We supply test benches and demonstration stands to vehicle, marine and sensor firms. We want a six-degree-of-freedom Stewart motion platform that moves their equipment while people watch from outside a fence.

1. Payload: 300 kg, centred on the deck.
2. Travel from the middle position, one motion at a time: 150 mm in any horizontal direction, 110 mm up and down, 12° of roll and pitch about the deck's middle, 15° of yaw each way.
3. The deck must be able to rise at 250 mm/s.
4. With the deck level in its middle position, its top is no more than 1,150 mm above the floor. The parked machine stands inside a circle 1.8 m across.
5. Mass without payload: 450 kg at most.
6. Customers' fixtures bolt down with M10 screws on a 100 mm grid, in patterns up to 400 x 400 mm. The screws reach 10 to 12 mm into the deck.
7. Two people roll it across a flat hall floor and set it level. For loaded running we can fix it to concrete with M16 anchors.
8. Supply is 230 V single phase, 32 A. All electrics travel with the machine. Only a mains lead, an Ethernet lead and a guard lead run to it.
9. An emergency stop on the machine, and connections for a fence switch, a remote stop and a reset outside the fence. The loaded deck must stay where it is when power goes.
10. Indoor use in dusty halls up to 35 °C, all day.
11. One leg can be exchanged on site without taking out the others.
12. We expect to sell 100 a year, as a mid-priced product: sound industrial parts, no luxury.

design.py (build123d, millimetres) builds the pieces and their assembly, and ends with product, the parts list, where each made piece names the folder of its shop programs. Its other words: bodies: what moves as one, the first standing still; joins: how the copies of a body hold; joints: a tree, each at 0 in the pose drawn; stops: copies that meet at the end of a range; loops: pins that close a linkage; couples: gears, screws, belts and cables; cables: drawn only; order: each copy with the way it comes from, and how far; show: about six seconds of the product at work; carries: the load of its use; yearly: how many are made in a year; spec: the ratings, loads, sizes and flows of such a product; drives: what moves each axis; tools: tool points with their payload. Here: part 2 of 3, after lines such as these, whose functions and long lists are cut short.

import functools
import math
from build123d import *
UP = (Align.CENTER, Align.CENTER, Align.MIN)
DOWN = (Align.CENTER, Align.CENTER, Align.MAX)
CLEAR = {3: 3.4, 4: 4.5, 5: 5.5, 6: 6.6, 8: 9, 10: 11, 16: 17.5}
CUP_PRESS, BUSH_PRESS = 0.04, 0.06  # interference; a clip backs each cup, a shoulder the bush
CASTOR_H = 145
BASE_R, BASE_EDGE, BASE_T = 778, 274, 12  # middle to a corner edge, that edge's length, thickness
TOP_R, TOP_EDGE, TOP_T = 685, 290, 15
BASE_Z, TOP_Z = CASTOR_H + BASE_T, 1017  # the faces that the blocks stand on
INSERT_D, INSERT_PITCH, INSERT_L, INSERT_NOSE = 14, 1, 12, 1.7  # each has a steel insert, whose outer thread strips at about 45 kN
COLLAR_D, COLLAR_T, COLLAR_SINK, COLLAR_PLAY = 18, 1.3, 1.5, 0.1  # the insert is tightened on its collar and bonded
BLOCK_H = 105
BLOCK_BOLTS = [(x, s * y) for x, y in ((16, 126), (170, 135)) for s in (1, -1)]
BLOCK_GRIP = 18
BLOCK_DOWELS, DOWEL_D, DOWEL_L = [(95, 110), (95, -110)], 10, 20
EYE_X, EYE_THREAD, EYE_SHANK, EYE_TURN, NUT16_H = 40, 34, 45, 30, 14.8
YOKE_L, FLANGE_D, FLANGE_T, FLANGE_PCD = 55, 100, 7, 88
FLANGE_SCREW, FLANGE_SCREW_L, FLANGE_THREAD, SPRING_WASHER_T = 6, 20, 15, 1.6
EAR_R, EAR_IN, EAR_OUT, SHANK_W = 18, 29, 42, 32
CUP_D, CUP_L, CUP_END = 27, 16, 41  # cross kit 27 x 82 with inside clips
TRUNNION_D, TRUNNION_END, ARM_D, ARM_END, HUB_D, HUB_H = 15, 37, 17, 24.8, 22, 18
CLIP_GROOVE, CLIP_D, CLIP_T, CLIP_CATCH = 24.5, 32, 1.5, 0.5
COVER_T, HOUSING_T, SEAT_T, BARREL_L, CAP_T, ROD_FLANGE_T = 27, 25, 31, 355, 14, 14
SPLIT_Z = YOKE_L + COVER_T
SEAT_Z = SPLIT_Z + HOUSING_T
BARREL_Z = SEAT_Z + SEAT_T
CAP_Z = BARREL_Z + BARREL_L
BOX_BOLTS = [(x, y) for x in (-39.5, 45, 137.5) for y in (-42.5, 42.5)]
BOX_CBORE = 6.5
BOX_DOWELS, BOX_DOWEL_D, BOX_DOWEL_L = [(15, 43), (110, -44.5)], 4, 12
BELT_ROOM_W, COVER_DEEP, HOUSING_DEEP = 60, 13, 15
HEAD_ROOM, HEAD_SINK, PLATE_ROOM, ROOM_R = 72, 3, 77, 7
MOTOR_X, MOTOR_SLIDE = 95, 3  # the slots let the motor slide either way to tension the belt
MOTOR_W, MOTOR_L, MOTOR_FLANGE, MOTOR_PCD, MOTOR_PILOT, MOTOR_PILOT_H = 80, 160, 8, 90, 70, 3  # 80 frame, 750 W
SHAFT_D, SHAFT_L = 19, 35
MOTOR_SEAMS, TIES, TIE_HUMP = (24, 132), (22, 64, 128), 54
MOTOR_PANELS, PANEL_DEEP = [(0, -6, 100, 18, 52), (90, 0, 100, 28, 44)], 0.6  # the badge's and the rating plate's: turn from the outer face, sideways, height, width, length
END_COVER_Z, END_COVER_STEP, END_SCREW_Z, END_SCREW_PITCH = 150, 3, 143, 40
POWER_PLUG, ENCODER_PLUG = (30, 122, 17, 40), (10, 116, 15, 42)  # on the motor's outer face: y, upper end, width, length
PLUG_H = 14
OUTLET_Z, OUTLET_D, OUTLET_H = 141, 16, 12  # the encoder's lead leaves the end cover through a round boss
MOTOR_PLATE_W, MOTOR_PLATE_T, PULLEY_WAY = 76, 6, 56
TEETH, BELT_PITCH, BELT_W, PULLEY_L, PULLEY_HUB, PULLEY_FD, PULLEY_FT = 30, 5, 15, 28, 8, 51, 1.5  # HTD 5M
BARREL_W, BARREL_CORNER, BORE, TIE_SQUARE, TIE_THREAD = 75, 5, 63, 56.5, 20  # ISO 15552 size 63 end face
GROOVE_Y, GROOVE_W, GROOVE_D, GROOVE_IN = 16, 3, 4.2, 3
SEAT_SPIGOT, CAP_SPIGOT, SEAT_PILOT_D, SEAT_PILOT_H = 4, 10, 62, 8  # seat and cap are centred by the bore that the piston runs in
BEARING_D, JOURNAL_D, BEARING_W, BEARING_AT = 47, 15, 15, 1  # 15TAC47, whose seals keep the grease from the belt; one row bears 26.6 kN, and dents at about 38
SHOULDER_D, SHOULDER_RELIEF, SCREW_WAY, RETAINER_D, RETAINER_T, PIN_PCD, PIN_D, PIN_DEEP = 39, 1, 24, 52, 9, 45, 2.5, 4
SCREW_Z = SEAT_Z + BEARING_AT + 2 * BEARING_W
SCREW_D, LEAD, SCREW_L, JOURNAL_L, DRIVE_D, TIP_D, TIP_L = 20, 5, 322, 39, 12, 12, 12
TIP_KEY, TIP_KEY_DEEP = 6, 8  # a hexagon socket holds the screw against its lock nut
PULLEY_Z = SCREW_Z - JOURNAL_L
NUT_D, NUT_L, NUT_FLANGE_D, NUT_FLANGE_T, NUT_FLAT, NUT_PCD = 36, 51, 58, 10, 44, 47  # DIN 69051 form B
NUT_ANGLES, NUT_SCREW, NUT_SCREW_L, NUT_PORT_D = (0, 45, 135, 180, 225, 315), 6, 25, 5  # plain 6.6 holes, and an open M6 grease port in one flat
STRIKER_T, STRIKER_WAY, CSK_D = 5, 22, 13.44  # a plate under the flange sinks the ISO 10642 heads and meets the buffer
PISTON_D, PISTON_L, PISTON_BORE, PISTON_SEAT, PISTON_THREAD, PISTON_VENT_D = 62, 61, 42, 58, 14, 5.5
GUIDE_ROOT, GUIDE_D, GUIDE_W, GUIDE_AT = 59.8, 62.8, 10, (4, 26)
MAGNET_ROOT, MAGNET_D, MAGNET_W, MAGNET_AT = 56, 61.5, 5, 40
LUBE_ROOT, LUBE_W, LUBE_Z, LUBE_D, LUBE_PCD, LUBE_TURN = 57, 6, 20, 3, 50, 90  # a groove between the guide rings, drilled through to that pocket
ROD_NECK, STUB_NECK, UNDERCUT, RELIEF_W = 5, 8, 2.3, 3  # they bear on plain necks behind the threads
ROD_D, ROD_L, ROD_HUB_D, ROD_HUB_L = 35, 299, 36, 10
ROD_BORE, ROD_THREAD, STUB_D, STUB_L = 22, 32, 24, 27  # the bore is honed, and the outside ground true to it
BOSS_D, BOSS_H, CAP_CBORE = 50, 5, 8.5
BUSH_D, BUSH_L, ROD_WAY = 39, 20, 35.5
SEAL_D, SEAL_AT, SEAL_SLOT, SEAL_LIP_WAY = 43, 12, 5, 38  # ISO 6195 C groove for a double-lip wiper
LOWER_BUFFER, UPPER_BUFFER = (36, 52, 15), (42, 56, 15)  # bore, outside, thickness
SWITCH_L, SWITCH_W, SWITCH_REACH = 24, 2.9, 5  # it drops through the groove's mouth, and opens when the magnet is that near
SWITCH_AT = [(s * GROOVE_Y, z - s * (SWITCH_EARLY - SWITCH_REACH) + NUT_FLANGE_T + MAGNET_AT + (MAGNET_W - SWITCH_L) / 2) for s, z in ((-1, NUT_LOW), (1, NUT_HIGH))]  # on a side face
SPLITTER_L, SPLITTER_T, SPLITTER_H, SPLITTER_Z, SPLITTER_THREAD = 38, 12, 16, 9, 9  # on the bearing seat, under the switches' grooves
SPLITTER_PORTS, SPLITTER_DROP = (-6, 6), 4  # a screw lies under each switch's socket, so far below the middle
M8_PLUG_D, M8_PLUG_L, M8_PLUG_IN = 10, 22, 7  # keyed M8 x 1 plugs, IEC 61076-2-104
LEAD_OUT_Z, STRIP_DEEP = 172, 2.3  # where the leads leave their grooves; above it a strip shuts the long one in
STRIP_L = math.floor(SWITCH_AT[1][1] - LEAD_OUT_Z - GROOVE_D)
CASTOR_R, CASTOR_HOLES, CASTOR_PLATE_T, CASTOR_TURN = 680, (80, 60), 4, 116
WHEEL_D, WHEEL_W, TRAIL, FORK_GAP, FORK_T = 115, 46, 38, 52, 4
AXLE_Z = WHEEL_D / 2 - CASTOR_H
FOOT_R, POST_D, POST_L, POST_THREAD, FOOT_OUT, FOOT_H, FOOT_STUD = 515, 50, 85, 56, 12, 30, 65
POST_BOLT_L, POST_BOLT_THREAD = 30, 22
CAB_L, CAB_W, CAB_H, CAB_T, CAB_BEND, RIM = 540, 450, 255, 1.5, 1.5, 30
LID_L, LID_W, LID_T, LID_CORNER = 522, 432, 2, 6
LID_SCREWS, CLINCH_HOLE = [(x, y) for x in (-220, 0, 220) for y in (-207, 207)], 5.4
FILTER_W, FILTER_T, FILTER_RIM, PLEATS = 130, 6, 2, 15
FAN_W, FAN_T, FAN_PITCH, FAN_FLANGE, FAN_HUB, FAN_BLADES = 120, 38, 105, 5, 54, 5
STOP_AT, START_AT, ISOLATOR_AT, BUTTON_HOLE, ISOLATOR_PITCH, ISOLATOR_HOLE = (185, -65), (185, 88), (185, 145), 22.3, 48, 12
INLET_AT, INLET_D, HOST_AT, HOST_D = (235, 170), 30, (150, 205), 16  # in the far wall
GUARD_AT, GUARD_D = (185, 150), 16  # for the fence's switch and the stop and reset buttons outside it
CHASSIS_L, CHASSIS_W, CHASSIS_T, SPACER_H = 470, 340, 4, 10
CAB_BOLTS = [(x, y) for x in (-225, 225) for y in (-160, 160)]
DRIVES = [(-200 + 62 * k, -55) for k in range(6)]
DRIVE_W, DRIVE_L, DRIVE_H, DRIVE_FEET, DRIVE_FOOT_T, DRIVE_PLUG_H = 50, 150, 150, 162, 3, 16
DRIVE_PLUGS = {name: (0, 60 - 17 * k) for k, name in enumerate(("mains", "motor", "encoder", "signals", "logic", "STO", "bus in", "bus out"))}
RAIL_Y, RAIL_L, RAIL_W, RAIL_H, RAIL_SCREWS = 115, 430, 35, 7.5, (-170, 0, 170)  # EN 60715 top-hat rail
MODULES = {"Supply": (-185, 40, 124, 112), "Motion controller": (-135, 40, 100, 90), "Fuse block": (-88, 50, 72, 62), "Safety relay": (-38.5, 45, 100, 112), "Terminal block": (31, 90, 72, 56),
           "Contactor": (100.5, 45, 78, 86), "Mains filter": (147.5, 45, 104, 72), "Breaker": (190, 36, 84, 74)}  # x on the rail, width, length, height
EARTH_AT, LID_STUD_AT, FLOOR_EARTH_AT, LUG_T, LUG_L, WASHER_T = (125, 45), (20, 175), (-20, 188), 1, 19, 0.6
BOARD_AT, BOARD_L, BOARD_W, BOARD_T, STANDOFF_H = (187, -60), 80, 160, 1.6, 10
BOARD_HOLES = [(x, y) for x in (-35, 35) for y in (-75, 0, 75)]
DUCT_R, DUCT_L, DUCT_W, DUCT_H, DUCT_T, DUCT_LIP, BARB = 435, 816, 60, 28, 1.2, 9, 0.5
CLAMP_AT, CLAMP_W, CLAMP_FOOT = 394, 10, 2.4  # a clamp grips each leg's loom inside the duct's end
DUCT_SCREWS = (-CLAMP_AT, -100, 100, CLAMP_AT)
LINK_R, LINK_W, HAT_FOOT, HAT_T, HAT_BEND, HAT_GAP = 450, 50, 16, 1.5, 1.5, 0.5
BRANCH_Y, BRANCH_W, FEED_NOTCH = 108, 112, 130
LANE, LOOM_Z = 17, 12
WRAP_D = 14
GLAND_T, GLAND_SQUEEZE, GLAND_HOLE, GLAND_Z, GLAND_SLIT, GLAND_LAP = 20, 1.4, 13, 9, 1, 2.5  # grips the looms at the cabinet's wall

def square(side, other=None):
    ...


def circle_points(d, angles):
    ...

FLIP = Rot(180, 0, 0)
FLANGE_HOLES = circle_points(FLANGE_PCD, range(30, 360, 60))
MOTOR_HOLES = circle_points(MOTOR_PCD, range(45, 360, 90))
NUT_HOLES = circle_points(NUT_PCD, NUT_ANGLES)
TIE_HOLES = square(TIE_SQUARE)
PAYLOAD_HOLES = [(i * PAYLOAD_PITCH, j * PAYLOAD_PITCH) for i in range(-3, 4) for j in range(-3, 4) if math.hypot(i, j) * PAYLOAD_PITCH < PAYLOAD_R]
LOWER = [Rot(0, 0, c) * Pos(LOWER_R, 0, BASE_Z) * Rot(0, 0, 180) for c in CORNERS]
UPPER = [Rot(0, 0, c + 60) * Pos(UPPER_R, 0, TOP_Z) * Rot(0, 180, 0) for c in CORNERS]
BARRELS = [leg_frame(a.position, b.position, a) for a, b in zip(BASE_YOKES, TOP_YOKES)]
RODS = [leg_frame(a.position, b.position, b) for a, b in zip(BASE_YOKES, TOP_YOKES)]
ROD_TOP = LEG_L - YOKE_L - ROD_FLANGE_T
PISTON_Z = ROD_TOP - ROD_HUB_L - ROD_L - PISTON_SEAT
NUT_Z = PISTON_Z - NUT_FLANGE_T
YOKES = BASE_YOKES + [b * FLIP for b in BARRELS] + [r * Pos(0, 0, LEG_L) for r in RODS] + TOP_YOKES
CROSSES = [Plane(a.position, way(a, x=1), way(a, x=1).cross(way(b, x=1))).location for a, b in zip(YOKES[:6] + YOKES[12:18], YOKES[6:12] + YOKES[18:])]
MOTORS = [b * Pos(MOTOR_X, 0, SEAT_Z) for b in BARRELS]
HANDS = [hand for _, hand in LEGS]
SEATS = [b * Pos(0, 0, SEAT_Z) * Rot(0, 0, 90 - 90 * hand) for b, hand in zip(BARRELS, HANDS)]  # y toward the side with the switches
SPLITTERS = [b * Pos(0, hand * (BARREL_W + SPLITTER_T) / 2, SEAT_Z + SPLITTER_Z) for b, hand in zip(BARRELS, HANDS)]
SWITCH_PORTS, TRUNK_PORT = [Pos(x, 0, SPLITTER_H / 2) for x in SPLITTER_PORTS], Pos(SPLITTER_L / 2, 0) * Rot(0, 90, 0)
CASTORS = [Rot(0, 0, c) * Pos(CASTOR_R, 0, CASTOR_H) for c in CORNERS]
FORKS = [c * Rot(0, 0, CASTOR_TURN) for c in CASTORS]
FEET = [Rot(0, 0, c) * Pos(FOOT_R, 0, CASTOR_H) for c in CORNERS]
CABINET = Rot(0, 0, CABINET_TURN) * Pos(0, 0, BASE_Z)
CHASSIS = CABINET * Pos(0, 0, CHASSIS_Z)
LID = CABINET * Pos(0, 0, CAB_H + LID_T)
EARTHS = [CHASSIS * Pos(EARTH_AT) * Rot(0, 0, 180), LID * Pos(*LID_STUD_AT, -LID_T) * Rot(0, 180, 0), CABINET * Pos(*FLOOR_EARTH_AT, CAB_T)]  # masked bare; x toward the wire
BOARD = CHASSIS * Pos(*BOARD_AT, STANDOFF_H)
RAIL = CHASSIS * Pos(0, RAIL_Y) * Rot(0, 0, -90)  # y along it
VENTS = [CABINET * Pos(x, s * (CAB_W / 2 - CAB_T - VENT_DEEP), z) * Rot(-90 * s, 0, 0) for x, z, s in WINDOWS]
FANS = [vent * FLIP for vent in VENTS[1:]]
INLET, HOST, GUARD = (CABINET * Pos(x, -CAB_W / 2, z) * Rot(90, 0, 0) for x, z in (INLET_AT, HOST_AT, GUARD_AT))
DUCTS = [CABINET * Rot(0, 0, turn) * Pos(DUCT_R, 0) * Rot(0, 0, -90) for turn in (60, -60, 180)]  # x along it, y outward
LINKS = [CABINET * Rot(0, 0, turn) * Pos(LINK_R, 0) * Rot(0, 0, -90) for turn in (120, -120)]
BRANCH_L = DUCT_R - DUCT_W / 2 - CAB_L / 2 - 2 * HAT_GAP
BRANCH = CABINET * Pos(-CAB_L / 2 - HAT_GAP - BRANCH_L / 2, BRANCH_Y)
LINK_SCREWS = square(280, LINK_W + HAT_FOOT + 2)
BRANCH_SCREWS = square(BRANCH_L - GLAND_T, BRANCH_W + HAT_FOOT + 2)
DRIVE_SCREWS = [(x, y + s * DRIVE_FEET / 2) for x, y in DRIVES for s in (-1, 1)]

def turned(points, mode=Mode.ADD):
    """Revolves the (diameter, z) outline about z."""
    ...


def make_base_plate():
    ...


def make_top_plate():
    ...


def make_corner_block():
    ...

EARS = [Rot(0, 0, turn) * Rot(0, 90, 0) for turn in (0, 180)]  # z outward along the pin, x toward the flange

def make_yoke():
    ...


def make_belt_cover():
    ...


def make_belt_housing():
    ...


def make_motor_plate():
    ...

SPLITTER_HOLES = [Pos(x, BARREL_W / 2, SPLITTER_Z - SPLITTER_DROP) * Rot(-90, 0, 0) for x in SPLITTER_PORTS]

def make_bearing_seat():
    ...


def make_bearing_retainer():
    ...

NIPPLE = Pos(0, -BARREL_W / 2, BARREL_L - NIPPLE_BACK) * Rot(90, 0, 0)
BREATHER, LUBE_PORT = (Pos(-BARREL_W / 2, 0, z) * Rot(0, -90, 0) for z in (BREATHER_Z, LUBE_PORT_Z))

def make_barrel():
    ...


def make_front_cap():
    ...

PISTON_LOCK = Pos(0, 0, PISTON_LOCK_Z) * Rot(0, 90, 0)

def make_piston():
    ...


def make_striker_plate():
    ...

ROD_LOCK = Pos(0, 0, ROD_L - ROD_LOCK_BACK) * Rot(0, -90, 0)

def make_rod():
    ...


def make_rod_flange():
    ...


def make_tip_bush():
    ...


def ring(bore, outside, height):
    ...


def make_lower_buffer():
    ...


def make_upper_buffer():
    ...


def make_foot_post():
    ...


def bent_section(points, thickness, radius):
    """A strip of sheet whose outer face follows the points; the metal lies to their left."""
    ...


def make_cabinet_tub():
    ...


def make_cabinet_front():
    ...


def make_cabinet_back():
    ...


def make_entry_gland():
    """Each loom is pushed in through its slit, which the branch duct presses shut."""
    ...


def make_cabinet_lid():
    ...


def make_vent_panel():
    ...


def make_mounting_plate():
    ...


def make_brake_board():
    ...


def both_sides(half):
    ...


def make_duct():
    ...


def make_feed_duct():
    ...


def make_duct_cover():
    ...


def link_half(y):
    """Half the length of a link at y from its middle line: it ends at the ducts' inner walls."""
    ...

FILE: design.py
def hat(width, outline, screws):
    half = width / 2
    with BuildPart() as part:
        extrude(Plane.YZ * bent_section([(half + HAT_FOOT, HAT_T), (half, HAT_T), (half, DUCT_H), (-half, DUCT_H), (-half, HAT_T), (-half - HAT_FOOT, HAT_T)], HAT_T, HAT_BEND), amount=DUCT_L / 2, both=True)
        with BuildSketch() as plan:
            Polygon(*outline, align=None)
        extrude(plan.sketch, amount=DUCT_H, dir=(0, 0, 1), mode=Mode.INTERSECT)
        with Locations(*screws):
            Hole(CLEAR[4] / 2)
    return part.part


# A link's ends are cut square across its walls, bends and inner foot, and slanted across its top and outer foot.
LINK_BANDS = [(s * LINK_W / 2 - (HAT_T + HAT_BEND if s > 0 else HAT_BEND), s * LINK_W / 2 + (HAT_BEND if s > 0 else HAT_T + HAT_BEND)) for s in (-1, 1)]
LINK_END = [(link_half(LINK_BANDS[0][1]), -LINK_W / 2 - HAT_FOOT), (link_half(LINK_BANDS[0][1]), LINK_BANDS[0][1]), (link_half(LINK_BANDS[1][1]), LINK_BANDS[1][0]),
            (link_half(LINK_BANDS[1][1]), LINK_BANDS[1][1]), (link_half(LINK_W / 2 + HAT_FOOT), LINK_W / 2 + HAT_FOOT)]


def make_link_duct():
    return hat(LINK_W, both_sides(LINK_END), LINK_SCREWS)


def make_branch_duct():
    return hat(BRANCH_W, both_sides([(BRANCH_L / 2, -BRANCH_W), (BRANCH_L / 2, BRANCH_W)]), BRANCH_SCREWS)


# Bought parts
HEADS = {3: (5.5, 2.5), 5: (8.5, 4), 6: (10, 5), 8: (13, 6), 10: (16, 8)}  # ISO 4762: head, key


def hexagon(across, start, end, mode=Mode.ADD):
    with BuildSketch(Plane.XY.offset(start)) as section:
        RegularPolygon(across / 2, 6, major_radius=False)
    extrude(section.sketch, amount=end - start, mode=mode)


@functools.cache
def make_cap_screw(d, length):
    head, key = HEADS[d]
    with BuildPart() as screw:
        turned([(0, -length), (d, -length), (d, 0), (head, 0), (head, 0.9 * d), (head - 0.2 * d, d), (0, d)])
        hexagon(key, 0.45 * d, d, Mode.SUBTRACT)
    return screw.part


@functools.cache
def make_button_screw(length):
    with BuildPart() as screw:
        turned([(0, -length), (4, -length), (4, 0), (7.6, 0), (7.6, 0.3), (6, 1.4), (3.2, 2.2), (0, 2.2)])
        hexagon(2.5, 0.9, 2.2, Mode.SUBTRACT)
    return screw.part


def make_nut_screw():
    with BuildPart() as screw:
        turned([(0, -NUT_SCREW_L), (NUT_SCREW, -NUT_SCREW_L), (NUT_SCREW, (NUT_SCREW - CSK_D) / 2), (CSK_D, 0), (0, 0)])
        hexagon(4, -2.5, 0, Mode.SUBTRACT)
    return screw.part


def make_set_screw(length):
    with BuildPart() as screw:
        Cylinder(2, length, align=DOWN)
        hexagon(2, -2.5, 0, Mode.SUBTRACT)
    return screw.part


def make_nut(d, across, height):
    with BuildPart() as nut:
        hexagon(across, 0, height)
        Hole(d / 2)
    return nut.part


def make_post_bolt():
    with BuildPart() as bolt:
        hexagon(24, 0, 10)
        Cylinder(8, POST_BOLT_L, align=DOWN)
    return bolt.part


def make_dowel(d, length):
    with BuildPart() as dowel:
        Cylinder(d / 2, length, align=UP)
        chamfer(dowel.edges().filter_by(GeomType.CIRCLE), d / 10)
    return dowel.part


def make_payload_insert():
    """The underside of its collar lies at z = 0; a plain nose carries the M10 thread on below the outer one."""
    tip, nose = COLLAR_T - INSERT_L, INSERT_D - INSERT_PITCH - 0.3
    with BuildPart() as insert:
        turned([(10, tip), (nose, tip), (nose, tip + INSERT_NOSE), (INSERT_D, tip + INSERT_NOSE), (INSERT_D, 0), (COLLAR_D, 0), (COLLAR_D, COLLAR_T), (10, COLLAR_T)])
        with Locations((0, 0, COLLAR_T)):  # the driver's slot
            Box(COLLAR_D, 2, 1, align=DOWN, mode=Mode.SUBTRACT)
    return insert.part


def make_clinch_nut():
    with BuildPart() as nut:
        turned([(4, -0.9), (CLINCH_HOLE, -0.9), (CLINCH_HOLE, 0), (7.9, 0), (7.9, 2), (4, 2)])
    return nut.part


def make_standoff():
    with BuildPart() as standoff:
        hexagon(5.5, 0, STANDOFF_H)
        Cylinder(1.5, 6, align=DOWN)
        with Locations((0, 0, STANDOFF_H)):
            Hole(1.5, 6)
    return standoff.part


def make_flange_screw():
    """With its spring washer, which is pressed flat."""
    screw = make_cap_screw(FLANGE_SCREW, FLANGE_SCREW_L)
    washer_d = HEADS[FLANGE_SCREW][0] + 0.4
    with BuildPart() as unit:
        turned([(0, 0), (washer_d, 0), (washer_d, SPRING_WASHER_T - 0.4), (washer_d - 2, SPRING_WASHER_T), (0, SPRING_WASHER_T)])
        with Locations((0, 0, SPRING_WASHER_T)):
            add(screw)
    return unit.part


def make_cross():
    """Its nipple feeds the four cups; the drillings are left out"""
    nipple = make_grease_nipple()
    with BuildPart() as arm:
        turned([(0, ARM_D / 2 - 2), (ARM_D - 6, ARM_D / 2 - 2), (ARM_D, ARM_D / 2 + 0.5), (ARM_D, ARM_END), (TRUNNION_D, ARM_END), (TRUNNION_D, TRUNNION_END - 1.5), (TRUNNION_D - 3, TRUNNION_END), (0, TRUNNION_END)])
    with BuildPart() as cross:
        turned([(0, -HUB_H / 2), (HUB_D - 2, -HUB_H / 2), (HUB_D, 0), (HUB_D - 2, HUB_H / 2), (0, HUB_H / 2)])
        with Locations(*[Rot(0, 0, turn) * Rot(0, 90, 0) for turn in range(0, 360, 90)]):
            add(arm.part)
        with Locations(Rot(0, 0, 45) * Rot(0, 90, 0) * Pos(0, 0, ARM_D - 1)):
            add(nipple)
    return cross.part


def make_needle_cup():
    """Along z from the middle of the cross: lip seal, the clip's groove, and the closed end with its raised middle."""
    lip, floor, groove = CUP_END - CUP_L, TRUNNION_END + 0.02, EAR_IN - CLIP_T
    with BuildPart() as cup:
        turned([(0, CUP_END + 0.5), (15, CUP_END + 0.5), (16, CUP_END), (CUP_D - 1, CUP_END), (CUP_D, CUP_END - 0.5), (CUP_D, EAR_IN), (CLIP_GROOVE, EAR_IN), (CLIP_GROOVE, groove), (CUP_D - 0.2, groove),
                (CUP_D - 0.2, lip + 1), (CUP_D - 4, lip), (TRUNNION_D + 0.03, lip), (TRUNNION_D + 0.03, floor), (0, floor)])
    return cup.part


def make_cup_clip():
    with BuildPart() as clip:
        with BuildSketch():
            Circle(CLIP_D / 2)
            Circle(CLIP_GROOVE / 2, mode=Mode.SUBTRACT)
            Rectangle(CLIP_D, CLIP_GROOVE - 2 * CLIP_CATCH, align=(Align.MIN, Align.CENTER), mode=Mode.SUBTRACT)
        extrude(amount=CLIP_T)
    return clip.part


def split_ring(bore, outside, height, gap):
    with BuildPart() as part:
        add(ring(bore, outside, height))
        Box(outside, gap, height, align=(Align.MIN, Align.CENTER, Align.MIN), mode=Mode.SUBTRACT)
    return part.part


def make_guide_ring():
    return split_ring(GUIDE_ROOT, GUIDE_D, GUIDE_W - 0.2, 1)


def make_magnet_ring():
    return split_ring(MAGNET_ROOT, MAGNET_D, MAGNET_W - 0.2, 1)


def make_tip_clip():
    return split_ring(TIP_D - 0.5, TIP_D + 3.5, 1, 3)


def make_inner_ring():
    return ring(JOURNAL_D, 29.8, BEARING_W)


def make_outer_ring():
    return ring(30, BEARING_D, BEARING_W)


def make_lock_nut():
    with BuildPart() as nut:
        turned([(JOURNAL_D, 0), (21, 0), (24, -1), (24, -6), (21, -6), (21, -8.6), (JOURNAL_D, -8.6)])
        with PolarLocations(12, 4):
            Box(3, 4, 20, mode=Mode.SUBTRACT)
    return nut.part


KEYS = {DRIVE_D: (4, 2.5, 1.8), SHAFT_D: (6, 3.5, 2.8)}  # DIN 6885: width, depth in the shaft and in the hub
KEY_L, KEY_AT = 20, 13


def key_place(d):
    """From a pulley's hub end to the floor of its shaft's keyway."""
    return Pos(d / 2 - KEYS[d][1], 0, -KEY_AT) * Rot(0, 90, 0)


def make_key(d):
    with BuildPart() as key:
        with BuildSketch():
            SlotOverall(KEY_L, KEYS[d][0])
        extrude(amount=KEYS[d][0])
    return key.part


def make_ball_screw():
    seat, key = -2 * BEARING_W, make_key(DRIVE_D)
    with BuildPart() as screw:
        turned([(0, -JOURNAL_L - PULLEY_L), (DRIVE_D - 1, -JOURNAL_L - PULLEY_L), (DRIVE_D, 0.5 - JOURNAL_L - PULLEY_L), (DRIVE_D, -JOURNAL_L), (JOURNAL_D, -JOURNAL_L), (JOURNAL_D, seat), (JOURNAL_D - 1.4, seat),
                (JOURNAL_D - 1.4, seat + 1.5), (JOURNAL_D, seat + 1.5), (JOURNAL_D, 0), (SCREW_D, 0), (SCREW_D, SCREW_L), (TIP_D, SCREW_L), (TIP_D, SCREW_L + TIP_L), (TIP_D - 0.5, SCREW_L + TIP_L),
                (TIP_D - 0.5, SCREW_L + TIP_L + 1.1), (TIP_D, SCREW_L + TIP_L + 1.1), (TIP_D, SCREW_L + TIP_L + 3), (0, SCREW_L + TIP_L + 3)])
        add(Pos(0, 0, -JOURNAL_L) * key_place(DRIVE_D) * key, mode=Mode.SUBTRACT)
        hexagon(TIP_KEY, SCREW_L + TIP_L + 3 - TIP_KEY_DEEP, SCREW_L + TIP_L + 3, Mode.SUBTRACT)
    return screw.part


def make_ball_nut():
    with BuildPart() as nut:
        Cylinder(NUT_FLANGE_D / 2, NUT_FLANGE_T, align=UP)
        Box(NUT_FLANGE_D, NUT_FLAT, NUT_FLANGE_T, align=UP, mode=Mode.INTERSECT)
        with Locations(*NUT_HOLES):
            Hole(CLEAR[NUT_SCREW] / 2)
        turned([(0, 0), (NUT_D, 0), (NUT_D, NUT_L - 1), (NUT_D - 2, NUT_L), (0, NUT_L)])
        Hole(SCREW_D / 2 + 0.2)
        with Locations(Pos(0, NUT_FLAT / 2, NUT_FLANGE_T / 2) * Rot(-90, 0, 0)):  # the grease port
            Cylinder(NUT_PORT_D / 2, 6, align=DOWN, mode=Mode.SUBTRACT)
            Cylinder(LUBE_D / 2, NUT_FLAT / 2, align=DOWN, mode=Mode.SUBTRACT)
    return nut.part


PITCH_R = TEETH * BELT_PITCH / (2 * math.pi)
LAND = 0.57  # from the belt's cords to the pulley's tips


def make_pulley(bore, flanged):
    """Its hub end lies at z = 0, its teeth below."""
    width, _, deep = KEYS[bore]
    with BuildPart() as pulley:
        with BuildSketch(Plane.XY.offset(-PULLEY_HUB)):
            Circle(PITCH_R - LAND)
            with PolarLocations(PITCH_R - LAND - 0.6, TEETH):
                Circle(1.6, mode=Mode.SUBTRACT)
        extrude(amount=PULLEY_HUB - PULLEY_L)
        Cylinder(18, PULLEY_HUB, align=DOWN)
        if flanged:
            with Locations((0, 0, -PULLEY_HUB), (0, 0, PULLEY_FT - PULLEY_L)):
                Cylinder(PULLEY_FD / 2, PULLEY_FT, align=DOWN)
        Hole(bore / 2)
        Box(bore / 2 + deep, width, PULLEY_L, align=(Align.MIN, Align.CENTER, Align.MAX), mode=Mode.SUBTRACT)
        with Locations(Pos(0, 0, -PULLEY_HUB / 2) * Rot(-90, 0, 0)):
            Cylinder(2, PULLEY_FD, align=UP, mode=Mode.SUBTRACT)
    return pulley.part


def make_belt():
    """Drawn as its back and cords, on the pulleys' tips."""
    with BuildPart() as belt:
        with BuildSketch():
            with Locations((MOTOR_X / 2, 0)):
                SlotCenterToCenter(MOTOR_X, 2 * (PITCH_R + 1.2))
                SlotCenterToCenter(MOTOR_X, 2 * (PITCH_R - LAND), mode=Mode.SUBTRACT)
        extrude(amount=BELT_W / 2, both=True)
    return belt.part


MOTOR_FLAT = 26  # half the flat between two corner recesses


def make_motor():
    with BuildPart() as motor:
        with BuildSketch():
            RectangleRounded(MOTOR_W, MOTOR_W, 4)
        extrude(amount=MOTOR_L)
        chamfer(motor.edges().group_by(Axis.Z)[-1], 2)
        with BuildSketch(Plane.XY.offset(MOTOR_FLANGE)):
            with Locations(*square(2 * MOTOR_FLAT + 30)):
                RectangleRounded(30, 30, 5)
        extrude(amount=MOTOR_L, mode=Mode.SUBTRACT)
        with BuildSketch(*[Plane.XY.offset(z) for z in MOTOR_SEAMS]):
            Rectangle(2 * MOTOR_W, 2 * MOTOR_W)
            Rectangle(MOTOR_W - 2, MOTOR_W - 2, mode=Mode.SUBTRACT)
        extrude(amount=1, mode=Mode.SUBTRACT)
        with BuildSketch(Plane.XY.offset(END_COVER_Z)):  # the encoder's cover steps in at the corners
            with Locations(*square(2 * (MOTOR_FLAT - END_COVER_STEP) + 30)):
                RectangleRounded(30, 30, 5)
        extrude(amount=MOTOR_L, mode=Mode.SUBTRACT)
        for turn, y, z, width, length in MOTOR_PANELS:
            with Locations(Rot(0, 0, turn) * Pos(MOTOR_W / 2, y, z)):
                Box(2 * PANEL_DEEP, width, length, mode=Mode.SUBTRACT)
        with Locations(*[Rot(0, 0, turn) * Pos(MOTOR_W / 2, s * END_SCREW_PITCH / 2, END_SCREW_Z) * Rot(0, 90, 0) for turn, s in ((0, -1), (90, 1))]):  # its sunk screws
            Cylinder(2.8, 3, mode=Mode.SUBTRACT)
        Cylinder(MOTOR_PILOT / 2, MOTOR_PILOT_H, align=DOWN)
        with Locations(*MOTOR_HOLES):
            Hole(CLEAR[6] / 2)
        with Locations((0, 0, -MOTOR_PILOT_H)):
            Cylinder(SHAFT_D / 2 + 0.05, 30, align=UP, mode=Mode.SUBTRACT)
    return motor.part


def make_motor_shaft():
    key = make_key(SHAFT_D)
    with BuildPart() as shaft:
        turned([(0, -SHAFT_L), (SHAFT_D - 1, -SHAFT_L), (SHAFT_D, 0.5 - SHAFT_L), (SHAFT_D, 30 - MOTOR_PILOT_H - 0.05), (0, 30 - MOTOR_PILOT_H - 0.05)])
        add(Pos(0, 0, PULLEY_Z - SEAT_Z) * key_place(SHAFT_D) * key, mode=Mode.SUBTRACT)
    return shaft.part


def make_motor_plug(width, length):
    """A keyed plug in its socket, with its latch."""
    with BuildPart() as plug:
        Box(PLUG_H, width, length, align=(Align.MIN, Align.CENTER, Align.MAX))
        chamfer(plug.edges().filter_by(Axis.Z).group_by(Axis.X)[-1], 1.5)
        with Locations((PLUG_H, 0, -length / 2)):
            Box(5, width / 2, length / 3)
    return plug.part


def make_encoder_plug():
    """With the short lead from its outlet."""
    plug, rise = make_motor_plug(*ENCODER_PLUG[2:]), OUTLET_Z - ENCODER_PLUG[1]
    with BuildPart() as unit:
        with Locations(Pos(0, 0, rise) * Rot(0, 90, 0)):
            Cylinder(OUTLET_D / 2, OUTLET_H, align=UP)
        fillet(unit.edges().group_by(Axis.X)[-1], 3)
        with Locations((OUTLET_H / 2, 0)):
            Cylinder(3, rise, align=UP)
        add(plug)
    return unit.part


def make_cable_tie():
    half = MOTOR_W / 2
    bare = [(TIE_HUMP, -17), (half, -MOTOR_FLAT - 3), (MOTOR_FLAT, -half), (-MOTOR_FLAT, -half), (-half, -MOTOR_FLAT)]
    plugs = [(-half, MOTOR_FLAT), (-MOTOR_FLAT, half), (half + 2, half), (TIE_HUMP, half - 6)]
    with BuildPart() as tie:
        with BuildSketch():
            inside = Polygon(*plugs[::-1], *bare[::-1], align=None)
            offset(amount=1.3)
            add(inside, mode=Mode.SUBTRACT)
        extrude(amount=1.8, both=True)
        with Locations((TIE_HUMP, -10)):
            Box(5, 6, 6, align=(Align.MIN, Align.CENTER, Align.CENTER))
    return tie.part


def make_limit_switch():
    """Without the screw that spreads its clamp in the groove"""
    with BuildPart() as switch:
        Cylinder(GROOVE_D / 2, SWITCH_L, align=UP)
        Box(SWITCH_W, GROOVE_D + 1, SWITCH_L, align=UP, mode=Mode.INTERSECT)
    return switch.part


def make_groove_strip():
    """Along z; its outer face lies at y = 0, and its barbs catch behind the groove's mouth."""
    with BuildPart() as strip:
        with BuildSketch():
            Polygon(*both_sides([(GROOVE_W / 2, 0), (GROOVE_W / 2, -1.55), (GROOVE_W / 2 + 0.35, -2.05), (GROOVE_W / 2 - 0.2, -STRIP_DEEP)])[::-1], align=None)
        extrude(amount=STRIP_L)
    return strip.part


def make_limit_splitter():
    """It lies on either of its flat sides."""
    with BuildPart() as splitter:
        with BuildSketch(Plane.XZ):
            RectangleRounded(SPLITTER_L, SPLITTER_H, 2)
            with Locations(*[(x, -SPLITTER_DROP) for x in SPLITTER_PORTS]):
                Circle(CLEAR[3] / 2, mode=Mode.SUBTRACT)
        extrude(amount=SPLITTER_T / 2, both=True)
        with Locations(*SWITCH_PORTS, TRUNK_PORT):
            Cylinder(4, M8_PLUG_IN + 0.5, align=DOWN, mode=Mode.SUBTRACT)
    return splitter.part


def make_m8_plug():
    with BuildPart() as plug:
        turned([(0, -M8_PLUG_IN), (8, -M8_PLUG_IN), (8, 0), (M8_PLUG_D, 0), (M8_PLUG_D, 7), (8.5, 8), (8.5, M8_PLUG_L - 6), (6, M8_PLUG_L), (0, M8_PLUG_L)])
    return plug.part


def make_rod_bush():
    with BuildPart() as bush:
        turned([(ROD_D, 0), (BUSH_D + BUSH_PRESS, 0), (BUSH_D + BUSH_PRESS, BUSH_L - 1), (BUSH_D - 0.7, BUSH_L), (ROD_D, BUSH_L)])
    return bush.part


def make_rod_seal():
    """The inner lip keeps the grease in, the outer one scrapes the rod; both are drawn free, into the rod."""
    lip, waist, tip = ROD_D - 0.5, ROD_D + 0.8, SEAL_SLOT + 2
    with BuildPart() as seal:
        turned([(39, 2), (37.5, 0.3), (36, 0.3), (lip, 1), (waist, 3), (waist, SEAL_SLOT), (lip, tip), (lip + 1.2, tip), (SEAL_LIP_WAY - 0.2, SEAL_SLOT), (SEAL_D, SEAL_SLOT), (SEAL_D + 0.5, 1), (SEAL_D, 0), (40.5, 0)])
    return seal.part


def make_grease_nipple():
    with BuildPart() as nipple:
        turned([(0, -5.5), (6, -5.5), (6, 3), (4.9, 4.4), (4.9, 5.8), (6.5, 6.8), (6.5, 7.9), (3.2, 10.5), (0, 10.5)])
        hexagon(7, 0, 3)
    return nipple.part


def make_breather():
    with BuildPart() as plug:
        Cylinder(3, 5.5, align=DOWN)
        hexagon(3, -3, 0, Mode.SUBTRACT)
    return plug.part


def make_flush_nipple():
    with BuildPart() as nipple:
        hexagon(7, 0, 3)
        Cylinder(3, 5.5, align=DOWN)
        with Locations((0, 0, 3)):
            Cone(0.8, 2.5, 1.5, align=DOWN, mode=Mode.SUBTRACT)
    return nipple.part


def make_eye_bolt():
    with BuildPart() as bolt:  # DIN 580 M16 with a long shank
        turned([(0, -EYE_SHANK), (16, -EYE_SHANK), (16, 0), (35, 0), (35, 5), (24, 12), (0, 12)])
        with Locations(Pos(0, 0, 31.5) * Rot(90, 0, 0)):
            Torus(24.5, 7)
    return bolt.part


def make_castor_plate():
    with BuildPart() as plate:
        with BuildSketch():
            RectangleRounded(100, 85, 8)
            with Locations(*square(*CASTOR_HOLES)):
                Circle(CLEAR[8] / 2, mode=Mode.SUBTRACT)
        extrude(amount=-CASTOR_PLATE_T)
        turned([(0, -CASTOR_PLATE_T), (52, -CASTOR_PLATE_T), (62, -13), (12, -13), (12, -19.1), (20, -19.1), (16, -22), (0, -22)])  # upper race and king pin
    return plate.part


PEDAL_PIN = Pos(88, 0, -28) * Rot(90, 0, 0)

def make_castor_fork():
    crown, wide = -13.1, FORK_GAP + 2 * FORK_T
    with BuildPart() as fork:
        with BuildSketch(Plane.XZ):
            with BuildLine():
                Polyline((TRAIL - 11, AXLE_Z - 10), (2, -73), (-30, -34), (-30, crown), (30, crown), (TRAIL + 16, -66), (TRAIL + 15, AXLE_Z))
                RadiusArc((TRAIL + 15, AXLE_Z), (TRAIL - 11, AXLE_Z - 10), 15)
            make_face()
        extrude(amount=wide / 2, both=True)
        with BuildSketch(Plane.XY.offset(-19)):
            with Locations((TRAIL, 0)):
                SlotOverall(2 * TRAIL + FORK_GAP, FORK_GAP)
        extrude(amount=-CASTOR_H, mode=Mode.SUBTRACT)
        with BuildSketch():
            with Locations((TRAIL, 0)):
                SlotOverall(2 * TRAIL + wide + 0.2, wide + 0.2)
        extrude(amount=-CASTOR_H, mode=Mode.INTERSECT)
        Hole(6.05)
        for side in (-1, 1):
            outer = Plane((0, side * wide / 2, 0), (1, 0, 0), (0, -1, 0))
            with BuildSketch(outer):  # the brake's arms
                Polygon((16, -26), (28, -56), (94, -36), (94, -21), (74, -26), align=None)
                with Locations((58, -32), (78, -30)):
                    Circle(3, mode=Mode.SUBTRACT)
            extrude(amount=2.5, dir=(0, side, 0))
            with BuildSketch(outer):
                with Locations((25, -33), (31, -48), (88, -28)):
                    Circle(4)
                with Locations((TRAIL, AXLE_Z)):
                    RegularPolygon(9.5, 6, major_radius=False)
            extrude(amount=6, dir=(0, side, 0))
        with Locations(Pos(TRAIL, 0, AXLE_Z) * Rot(90, 0, 0)):
            Cylinder(6, wide + 24)
        with Locations(PEDAL_PIN):
            Cylinder(3, wide + 2)
    return fork.part


def make_castor_pedal():
    with BuildPart() as pedal:
        with BuildSketch(Plane.XZ):
            Polygon((78, -22), (98, -20), (117, -38), (132, -30), (133, -34), (117, -48), (98, -43), (96, -52), (88, -48), (78, -36), align=None)
        extrude(amount=FORK_GAP / 2 + FORK_T - 0.1, both=True)
        with Locations(PEDAL_PIN):
            Hole(3.05)
    return pedal.part


def make_castor_wheel():
    half = WHEEL_W / 2
    with BuildPart() as wheel:
        Cylinder(WHEEL_D / 2, WHEEL_W)
        fillet(wheel.edges().filter_by(GeomType.CIRCLE), 6)
        with BuildSketch(Plane.XY.offset(half - 12), Plane.XY.offset(-half)):  # pockets between the ribs
            Circle(49)
            Circle(32, mode=Mode.SUBTRACT)
            with PolarLocations(40, 8):
                Rectangle(24, 12, mode=Mode.SUBTRACT)
        extrude(amount=12, mode=Mode.SUBTRACT)
        turned([(WHEEL_D + 2, -2), (WHEEL_D - 2, 0), (WHEEL_D + 2, 2)], Mode.SUBTRACT)  # the mould's seam
        Cylinder(14, FORK_GAP - 0.4)
        Hole(6.05)
    return wheel.part


def make_levelling_foot():
    with BuildPart() as foot:
        turned([(0, -FOOT_H), (56, -FOOT_H), (56, 8 - FOOT_H), (30, -11), (16, -11), (16, FOOT_STUD), (0, FOOT_STUD)])
        hexagon(19, -11, -3)
    return foot.part


def make_servo_drive():
    with BuildPart() as drive:
        Box(DRIVE_W, DRIVE_L, DRIVE_H, align=UP)
        with Locations(*[(-DRIVE_W / 2, 0, z) for z in range(15, 100, 12)]):  # cooling fins
            Box(24, DRIVE_L, 8, mode=Mode.SUBTRACT)
        Box(DRIVE_W, DRIVE_FEET + 12, DRIVE_FOOT_T, align=UP)
        with Locations((0, DRIVE_FEET / 2), (0, -DRIVE_FEET / 2)):
            Hole(CLEAR[4] / 2)
        with Locations(*[(x, y, DRIVE_H) for x, y in DRIVE_PLUGS.values()]):
            Box(24, 13, DRIVE_PLUG_H, align=UP)
    return drive.part


def make_din_rail():
    with BuildPart() as rail:
        with BuildSketch(Plane.XZ):
            Polygon(*both_sides([(13.5, 0), (13.5, RAIL_H - 1), (RAIL_W / 2, RAIL_H - 1), (RAIL_W / 2, RAIL_H), (12.5, RAIL_H), (12.5, 1)]), align=None)
        extrude(amount=RAIL_L / 2, both=True)
        with Locations(*[(0, y) for y in RAIL_SCREWS]):
            Hole(CLEAR[4] / 2)
    return rail.part


def make_module(name):
    """A unit that clips on the rail, with a row of terminals on each shoulder."""
    _, width, length, height = MODULES[name]
    with BuildPart() as module:
        with BuildSketch(Plane.XZ):
            Polygon(*both_sides([(RAIL_W / 2, RAIL_H), (RAIL_W / 2, RAIL_H - 1), (RAIL_W / 2 - BARB, RAIL_H - 1), (RAIL_W / 2 + BARB, 4), (length / 2, 4), (length / 2, height - 16), (length / 2 - 16, height - 16), (length / 2 - 16, height)]), align=None)
        extrude(amount=width / 2, both=True)
        with Locations((0, 0, height - 16)):
            with GridLocations(length - 16, 9, 2, width // 10):
                Hole(2.5, 3)
    return module.part


def make_vent_filter():
    """Upright pleats in a frame whose magnetic back holds to the vent panel."""
    half, low, high = FILTER_W / 2 - FILTER_RIM, FILTER_T / 2, FILTER_T - 1
    folds = [(half * (k / PLEATS - 1), high if k % 2 else low) for k in range(2 * PLEATS + 1)]
    with BuildPart() as panel:
        with BuildSketch():
            Rectangle(FILTER_W, FILTER_W)
            Rectangle(2 * half, 2 * half, mode=Mode.SUBTRACT)
        extrude(amount=FILTER_T)
        with BuildSketch(Plane.XZ):
            Polygon(*folds, *[(x, z + 0.8) for x, z in folds[::-1]], align=None)
        extrude(amount=half, both=True)
    return panel.part


def make_fan_frame():
    with BuildPart() as frame:
        with BuildSketch():
            RectangleRounded(FAN_W, FAN_W, 6)
            Circle(FAN_W / 2 - 2, mode=Mode.SUBTRACT)
            with Locations(*square(FAN_PITCH)):
                Circle(2.15, mode=Mode.SUBTRACT)
        extrude(amount=FAN_T)
        with BuildSketch(Plane.XY.offset(FAN_FLANGE)):  # the corners are open between the flanges
            Rectangle(2 * FAN_W, 2 * FAN_W)
            Circle(FAN_W / 2 - 0.5, mode=Mode.SUBTRACT)
        extrude(amount=FAN_T - 2 * FAN_FLANGE, mode=Mode.SUBTRACT)
        with BuildSketch(Plane.XY.offset(FAN_T)):
            Circle(FAN_HUB / 2)
            with PolarLocations(FAN_W / 4, 4):
                Rectangle(FAN_W / 2 - 2, 4)
        extrude(amount=-3)
    return frame.part


def make_fan_rotor():
    with BuildPart() as rotor:
        with Locations((0, 0, 2)):
            Cylinder(FAN_HUB / 2, FAN_T - 5, align=UP)
        with Locations(*[Rot(0, 0, k * 360 / FAN_BLADES) * Pos(37, 0, FAN_T / 2) * Rot(40, 0, 0) for k in range(FAN_BLADES)]):
            Box(34, 38, 1.5)
    return rotor.part


def make_button_body(bezel):
    """A 22 mm panel operator with its contact block; the panel's front lies at z = 0."""
    with BuildPart() as body:
        turned([(0, -45), (21, -45), (21, -14), (22, -14), (22, 0), (27, 0), (27, 0.8 * bezel), (25, bezel), (18.2, bezel), (18.2, 2), (0, 2)])
    return body.part


def make_stop_head():
    with BuildPart() as head:
        turned([(0, 6), (18, 6), (18, 14), (25, 14), (26, 24), (35, 25), (35, 27), (30, 28), (0, 28)])
    return head.part


def make_start_head():
    with BuildPart() as head:
        turned([(0, 4), (18, 4), (18, 8), (27, 8), (27, 12), (25, 13), (0, 13)])
    return head.part


def make_panel_socket(d, pins):
    with BuildPart() as socket:
        turned([(0, -d), (d, -d), (d, 0), (d + 6, 0), (d + 6, 3), (d - 2, 3), (d - 2, d / 2), (d - 6, d / 2), (d - 6, -2), (0, -2)])
        with Locations(*circle_points(d / 3, range(90, 450, 360 // pins))):
            with Locations((0, 0, -2)):
                Cylinder(d / 20, d / 2, align=UP)
    return socket.part


def make_isolator_plate():
    with BuildPart() as plate:
        with BuildSketch():
            RectangleRounded(64, 64, 4)
        extrude(amount=3)
        Cylinder(29, 19, align=UP)
        Hole(6.05)
        with Locations(*[(x, y, 3) for x, y in square(ISOLATOR_PITCH)]):
            Hole(CLEAR[4] / 2)
        with Locations(Pos(0, 29, 11) * Rot(90, 0, 0)):  # for a padlock
            Cylinder(4.5, 16, mode=Mode.SUBTRACT)
    return plate.part


def make_isolator_knob():
    with BuildPart() as knob:
        turned([(0, 5), (12, 5), (12, 19), (60, 19), (60, 24), (58, 25), (0, 25)])
        Box(5.95, 5.95, 17, align=UP, mode=Mode.SUBTRACT)  # 0.05 tight on the square shaft
        with BuildSketch(Plane.XY.offset(25)):
            with Locations((4, -8)):
                SlotOverall(44, 12, rotation=-35)
        extrude(amount=10)
    return knob.part


def make_isolator_shaft():
    with BuildPart() as shaft:
        Cylinder(5, 10, align=DOWN)
        Box(6, 6, 17, align=UP)
    return shaft.part


def make_isolator_body():
    with BuildPart() as body:
        Box(58, 58, 50, align=DOWN)
        Hole(5.05, 10 - LID_T)
        with Locations(*square(ISOLATOR_PITCH)):
            Hole(2, 12)
    return body.part


def make_clinch_stud():
    with BuildPart() as stud:
        Cylinder(2.5, 12, align=UP)
    return stud.part


def make_earth_lug():
    with BuildPart() as lug:
        Cylinder(5, LUG_T, align=UP)
        with Locations((10, 0)):
            Box(14, 5, LUG_T, align=UP)
        with Locations((LUG_L, 0)):
            Box(10, 5, 5, align=(Align.MAX, Align.CENTER, Align.MIN))
        Hole(2.65)
    return lug.part


def make_loom_clamp():
    with BuildPart() as clamp:
        with BuildSketch(Plane.YZ):
            with Locations((LANE, LOOM_Z - DUCT_T)):
                Circle(WRAP_D / 2 + 1.2)
            Polygon((-CLAMP_W / 2, 0), (LANE, 0), (LANE, 2 * CLAMP_FOOT), (LANE - WRAP_D / 2, CLAMP_FOOT), (-CLAMP_W / 2, CLAMP_FOOT), align=None)
            with Locations((LANE, LOOM_Z - DUCT_T)):
                Circle(WRAP_D / 2, mode=Mode.SUBTRACT)
        extrude(amount=CLAMP_W / 2, both=True)
        Hole(CLEAR[4] / 2)
    return clamp.part


if __name__ == "__main__":
    block, yoke, cross, cup, cup_clip, dowel = make_corner_block(), make_yoke(), make_cross(), make_needle_cup(), make_cup_clip(), make_dowel(DOWEL_D, DOWEL_L)
    set_screw, button8 = make_set_screw(8), make_button_screw(8)
    ears = [y * ear for y in YOKES for ear in EARS]
    spindles, pulleys = [b * Pos(0, 0, PULLEY_Z) for b in BARRELS], [b * Pos(MOTOR_X, 0, PULLEY_Z) for b in BARRELS]
    pistons = [r * Pos(0, 0, PISTON_Z) for r in RODS]

    def each(places, piece, z=0, points=((0, 0),), turn=Rot(0, 0, 0)):
        return [place * Pos(x, y, z) * turn * piece for place in places for x, y in points]

    assembly = Compound(children=[
        Pos(0, 0, CASTOR_H) * make_base_plate(),  # Base plate-1
        Pos(0, 0, TOP_Z) * make_top_plate(),  # Top plate-1
        *each([Pos(0, 0, TOP_Z + TOP_T)], make_payload_insert(), -COLLAR_SINK, PAYLOAD_HOLES),  # Payload insert
        *each(LOWER + UPPER, block),  # Corner block
        *each(LOWER + UPPER, make_cap_screw(10, 30), BLOCK_GRIP, BLOCK_BOLTS),  # Block screw
        *each(LOWER + UPPER, dowel, -DOWEL_L / 2, BLOCK_DOWELS),  # Block dowel
        *each(LOWER, make_eye_bolt(), BLOCK_H + NUT16_H, [(EYE_X, 0)], Rot(0, 0, EYE_TURN)),  # Eye bolt
        *each(LOWER, make_nut(16, 24, NUT16_H), BLOCK_H, [(EYE_X, 0)]),  # Eye nut
        *each(YOKES, yoke),  # Yoke
        *each(CROSSES, cross),  # Cross
        *each(ears, cup),  # Needle cup
        *each(ears, cup_clip, EAR_IN - CLIP_T),  # Cup circlip
        *each(YOKES, make_flange_screw(), FLANGE_T - YOKE_L, FLANGE_HOLES),  # Flange screw
        *each(BARRELS, make_belt_cover(), YOKE_L),  # Belt cover
        *each(BARRELS, make_cap_screw(6, 35), YOKE_L + BOX_CBORE, BOX_BOLTS, FLIP),  # Cover screw
        *each(BARRELS, make_dowel(BOX_DOWEL_D, BOX_DOWEL_L), SPLIT_Z - BOX_DOWEL_L / 2, BOX_DOWELS),  # Cover dowel
        *each(BARRELS, make_belt_housing(), SPLIT_Z),  # Belt housing
        *each(BARRELS, make_cap_screw(8, 55), SPLIT_Z + HOUSING_DEEP + HEAD_SINK, TIE_HOLES, FLIP),  # Barrel screw
        *each(SEATS, make_bearing_seat()),  # Bearing seat
        *each(BARRELS, make_bearing_retainer(), SEAT_Z + BEARING_AT - RETAINER_T),  # Bearing retainer
        *each([b * Pos(0, 0, -n * BEARING_W) for b in BARRELS for n in (1, 2)], make_outer_ring(), SCREW_Z),  # Bearing outer ring
        *each([b * Pos(0, 0, -n * BEARING_W) for b in BARRELS for n in (1, 2)], make_inner_ring(), SCREW_Z),  # Bearing inner ring
        *each(BARRELS, make_lock_nut(), SCREW_Z - 2 * BEARING_W),  # Lock nut
        *each(BARRELS, make_ball_screw(), SCREW_Z),  # Ball screw
        *each(BARRELS, make_tip_bush(), SCREW_Z + SCREW_L + 0.1),  # Tip bush
        *each(BARRELS, make_tip_clip(), SCREW_Z + SCREW_L + TIP_L),  # Tip circlip
        *each(spindles, make_pulley(DRIVE_D, flanged=True)),  # Screw pulley
        *each(spindles, make_key(DRIVE_D), turn=key_place(DRIVE_D)),  # Screw key
        *each(pulleys, make_pulley(SHAFT_D, flanged=False)),  # Motor pulley
        *each(pulleys, make_key(SHAFT_D), turn=key_place(SHAFT_D)),  # Motor key
        *each(spindles, set_screw, -PULLEY_HUB / 2, [(0, DRIVE_D / 2 + 8)], Rot(-90, 0, 0)),  # Set screw
        *each(pulleys, set_screw, -PULLEY_HUB / 2, [(0, SHAFT_D / 2 + 8)], Rot(-90, 0, 0)),  # Set screw
        *each(pistons, set_screw, turn=PISTON_LOCK * Pos(0, 0, (ROD_THREAD - UNDERCUT) / 2 + 8)),  # Set screw
        *each(pistons, make_set_screw(6), PISTON_SEAT, turn=ROD_LOCK * Pos(0, 0, (STUB_D - UNDERCUT) / 2 + 6)),  # Rod set screw
        *each(spindles, make_belt(), -(PULLEY_HUB + PULLEY_L) / 2),  # Belt
        *each(MOTORS, make_motor()),  # Servo motor
        *each(MOTORS, make_motor_shaft()),  # Motor shaft
        *each([m * Pos(MOTOR_W / 2, hand * POWER_PLUG[0]) for m, hand in zip(MOTORS, HANDS)], make_motor_plug(*POWER_PLUG[2:]), POWER_PLUG[1]),  # Power plug
        *each([m * Pos(MOTOR_W / 2, hand * ENCODER_PLUG[0]) for m, hand in zip(MOTORS, HANDS)], make_encoder_plug(), ENCODER_PLUG[1]),  # Encoder plug
        *each(MOTORS, make_cap_screw(6, 25), MOTOR_FLANGE, MOTOR_HOLES),  # Motor screw
        *each(MOTORS, make_motor_plate(), HOUSING_DEEP - HOUSING_T - MOTOR_PLATE_T),  # Motor plate
        *each([m * Pos(0, 0, z) * Rot(90 - 90 * hand, 0, 0) for m, hand in zip(MOTORS, HANDS) for z in TIES], make_cable_tie()),  # Cable tie
        *each(BARRELS, make_barrel(), BARREL_Z),  # Barrel
        *each(BARRELS, make_grease_nipple(), BARREL_Z, turn=NIPPLE),  # Grease nipple
        *each(BARRELS, make_breather(), BARREL_Z, turn=BREATHER),  # Breather
        *each(BARRELS, make_flush_nipple(), BARREL_Z, turn=LUBE_PORT),  # Screw nipple
        *each([b * Pos(x, hand * (BARREL_W / 2 - GROOVE_IN), z) for b, hand in zip(BARRELS, HANDS) for x, z in SWITCH_AT], make_limit_switch()),  # Limit switch
        *each([b * Pos(SWITCH_AT[1][0], hand * BARREL_W / 2) * Rot(0, 0, 90 - 90 * hand) for b, hand in zip(BARRELS, HANDS)], make_groove_strip(), SWITCH_AT[1][1] - STRIP_L),  # Groove strip
        *each(SPLITTERS, make_limit_splitter()),  # Limit splitter
        *each([seat * hole for seat in SEATS for hole in SPLITTER_HOLES], make_cap_screw(3, 20), SPLITTER_T),  # Splitter screw
        *each([s * port for s in SPLITTERS for port in SWITCH_PORTS], make_m8_plug()),  # Switch plug
        *each(SPLITTERS, make_m8_plug(), turn=TRUNK_PORT),  # Limit plug
        *each(BARRELS, make_lower_buffer(), BARREL_Z + SEAT_SPIGOT),  # Lower buffer
        *each(BARRELS, make_upper_buffer(), CAP_Z - CAP_SPIGOT - UPPER_BUFFER[2]),  # Upper buffer
        *each(BARRELS, make_front_cap(), CAP_Z),  # Front cap
        *each(BARRELS, make_cap_screw(8, 25), CAP_Z + CAP_T - CAP_CBORE, TIE_HOLES),  # Cap screw
        *each(BARRELS, make_rod_bush(), CAP_Z - CAP_SPIGOT),  # Rod bush
        *each(BARRELS, make_rod_seal(), CAP_Z + SEAL_AT),  # Rod seal
        *each(RODS, make_ball_nut(), NUT_Z),  # Ball nut
        *each(RODS, make_striker_plate(), NUT_Z - STRIKER_T),  # Striker plate
        *each(RODS, make_nut_screw(), NUT_Z - STRIKER_T, NUT_HOLES, FLIP),  # Nut screw
        *each(pistons, make_piston()),  # Piston
        *each([p * Pos(0, 0, z) for p in pistons for z in GUIDE_AT], make_guide_ring(), 0.1),  # Guide ring
        *each(pistons, make_magnet_ring(), MAGNET_AT + 0.1),  # Magnet ring
        *each(pistons, make_rod(), PISTON_SEAT),  # Rod
        *each(RODS, make_rod_flange(), ROD_TOP),  # Rod flange
        *each(CASTORS, make_castor_plate()),  # Castor plate
        *each(FORKS, make_castor_fork()),  # Castor fork
        *each(FORKS, make_castor_pedal()),  # Castor pedal
        *each(FORKS, make_castor_wheel(), AXLE_Z, [(TRAIL, 0)], Rot(90, 0, 0)),  # Castor wheel
        *each(CASTORS, make_cap_screw(8, 12), -CASTOR_PLATE_T, square(*CASTOR_HOLES), FLIP),  # Castor screw
        *each(FEET, make_foot_post()),  # Foot post
        *each(FEET, make_post_bolt(), BASE_T),  # Post bolt
        *each(FEET, make_levelling_foot(), -POST_L - FOOT_OUT),  # Levelling foot
        *each(FEET, make_nut(16, 24, 8), -POST_L - 8),  # Foot nut
        *each(DUCTS[:2], make_duct()),  # Duct
        DUCTS[2] * make_feed_duct(),  # Feed duct-1
        *each(DUCTS, make_duct_cover()),  # Duct cover
        *each(LINKS, make_link_duct()),  # Link duct
        BRANCH * make_branch_duct(),  # Branch duct-1
        *each(DUCTS, make_loom_clamp(), DUCT_T, [(-CLAMP_AT, 0), (CLAMP_AT, 0)]),  # Loom clamp
        *each(DUCTS, button8, DUCT_T + CLAMP_FOOT, [(-CLAMP_AT, 0), (CLAMP_AT, 0)]),  # Duct screw
        *each(DUCTS, button8, DUCT_T, [(x, 0) for x in DUCT_SCREWS[1:-1]]),  # Duct screw
        *each(LINKS, button8, HAT_T, LINK_SCREWS),  # Duct screw
        *each([BRANCH], button8, HAT_T, BRANCH_SCREWS),  # Duct screw
        CABINET * make_cabinet_tub(),  # Cabinet tub-1
        CABINET * Pos(CAB_L / 2, 0) * make_cabinet_front(),  # Cabinet front-1
        CABINET * Rot(0, 0, 180) * Pos(CAB_L / 2, 0) * make_cabinet_back(),  # Cabinet back-1
        *each(VENTS, make_vent_panel()),  # Vent panel
        *each(VENTS, make_vent_filter(), CAB_T),  # Vent filter
        CABINET * Pos(-CAB_L / 2 - GLAND_T, BRANCH_Y) * Plane.YZ.location * make_entry_gland(),  # Entry gland-1
        *each([CABINET], make_clinch_nut(), CAB_H - CAB_T, LID_SCREWS, FLIP),  # Clinch nut
        LID * Pos(0, 0, -LID_T) * make_cabinet_lid(),  # Cabinet lid-1
        *each([LID], button8, 0, LID_SCREWS),  # Lid screw
        *each([CABINET], ring(6.4, 12, SPACER_H), CAB_T, CAB_BOLTS),  # Spacer
        CHASSIS * Pos(0, 0, -CHASSIS_T) * make_mounting_plate(),  # Mounting plate-1
        *each([CHASSIS], make_cap_screw(6, 25), 0, CAB_BOLTS),  # Cabinet screw
        *each([CHASSIS], make_servo_drive(), 0, DRIVES),  # Servo drive
        *each([CHASSIS], button8, DRIVE_FOOT_T, DRIVE_SCREWS),  # Drive screw
        RAIL * make_din_rail(),  # DIN rail-1
        *each([CHASSIS], make_button_screw(6), 1, [(x, RAIL_Y) for x in RAIL_SCREWS]),  # Rail screw
        RAIL * Pos(0, MODULES["Motion controller"][0]) * make_module("Motion controller"),  # Motion controller-1
        RAIL * Pos(0, MODULES["Supply"][0]) * make_module("Supply"),  # Supply-1
        RAIL * Pos(0, MODULES["Fuse block"][0]) * make_module("Fuse block"),  # Fuse block-1
        RAIL * Pos(0, MODULES["Safety relay"][0]) * make_module("Safety relay"),  # Safety relay-1
        RAIL * Pos(0, MODULES["Contactor"][0]) * make_module("Contactor"),  # Contactor-1
        RAIL * Pos(0, MODULES["Mains filter"][0]) * make_module("Mains filter"),  # Mains filter-1
        RAIL * Pos(0, MODULES["Breaker"][0]) * make_module("Breaker"),  # Breaker-1
        RAIL * Pos(0, MODULES["Terminal block"][0]) * make_module("Terminal block"),  # Terminal block-1
        *[place * Pos(0, 0, -sheet) * make_clinch_stud() for place, sheet in zip(EARTHS, (CHASSIS_T, LID_T))],  # Earth stud
        *each(EARTHS, make_earth_lug()),  # Earth lug
        *each(EARTHS, ring(5.3, 10, WASHER_T), LUG_T),  # Earth washer
        *each(EARTHS[:2], make_nut(5, 8, 4.7), LUG_T + WASHER_T),  # Earth nut
        EARTHS[2] * Pos(0, 0, LUG_T + WASHER_T) * make_cap_screw(5, 12),  # Earth screw-1
        BOARD * make_brake_board(),  # Brake board-1
        *each([BOARD], make_standoff(), -STANDOFF_H, BOARD_HOLES),  # Standoff
        *each([BOARD], make_cap_screw(3, 6), BOARD_T, BOARD_HOLES),  # Board screw
        *each(FANS, make_fan_frame()),  # Fan frame
        *each(FANS, make_fan_rotor()),  # Fan rotor
        *each(VENTS[1:], make_button_screw(16), CAB_T, square(FAN_PITCH)),  # Fan screw
        *each(FANS, make_nut(4, 7, 5), FAN_FLANGE, square(FAN_PITCH)),  # Fan nut
        INLET * make_panel_socket(INLET_D, 3),  # Mains inlet-1
        INLET * Pos(0, 0, -CAB_T - 5) * make_nut(INLET_D, 36, 5),  # Inlet nut-1
        HOST * make_panel_socket(HOST_D, 4),  # Host socket-1
        HOST * Pos(0, 0, -CAB_T - 3) * make_nut(HOST_D, 19, 3),  # Host nut-1
        GUARD * make_panel_socket(GUARD_D, 8),  # Guard socket-1
        GUARD * Pos(0, 0, -CAB_T - 3) * make_nut(GUARD_D, 19, 3),  # Guard nut-1
        LID * Pos(STOP_AT) * make_button_body(10),  # Stop button body-1
        LID * Pos(STOP_AT) * make_stop_head(),  # Stop button head-1
        LID * Pos(START_AT) * make_button_body(6),  # Start button body-1
        LID * Pos(START_AT) * make_start_head(),  # Start button head-1
        *each([LID], ring(22, 29, 6), -LID_T - 6, [STOP_AT, START_AT]),  # Button nut
        LID * Pos(ISOLATOR_AT) * make_isolator_plate(),  # Isolator plate-1
        LID * Pos(ISOLATOR_AT) * make_isolator_knob(),  # Isolator knob-1
        LID * Pos(ISOLATOR_AT) * make_isolator_shaft(),  # Isolator shaft-1
        LID * Pos(*ISOLATOR_AT, -LID_T) * make_isolator_body(),  # Isolator body-1
        *each([LID * Pos(ISOLATOR_AT)], make_button_screw(16), 3, square(ISOLATOR_PITCH)),  # Isolator screw
    ])


def copies(name, first=1, count=1):
    return [f"{name}-{n}" for n in range(first, first + count)]


def nth(name, k, count=1):
    """The copies of that piece at the k-th of its places, counted from 0."""
    return copies(name, k * count + 1, count)


def thread(male, d, pitch, start, end):
    start, end = ([0, 0, p] if isinstance(p, (int, float)) else list(p) for p in (start, end))
    return {"male": male, "d": d, "pitch": pitch, "from": start, "to": end}


def made(name, material, finish, **more):
    return {name: {"folder": name.lower().replace(" ", "_"), "material": material, "finish": finish, **more}}


def bought(name, sold_as, finish, material=None, grams=None, **more):
    return {name: {"bought": sold_as, "finish": finish, **({"material": material, "grams": grams} if material else {}), **more}}


ALUMINIUM, PROFILE, SHEET, BLACK, PALE, BRIGHT = "aluminium 6061-T6", "aluminium 6063-T6", "steel DC01", "#17171a paint", "#d9d9d4 paint", "zinc steel"
SERVO = "AC servo motor, 80 frame, 230 V 750 W, 2.39 N m, 3000 rpm, with 24 V brake and absolute encoder"
# The screw turns as fast as the motor, which a rolled C7 screw of this size doesn't bear.
BALL_SCREW = f"ball screw and nut {SCREW_D} x {LEAD}, ground, class C5, speed factor 70000, thread {SCREW_L} long, 15.2 kN, ends machined, standard flanged nut with its grease port in the flat"
BEARING = "angular contact ball bearing 15TAC47 for ball screws, 15 x 47 x 15, 60 degrees, sealed, ground for preloaded pairs"
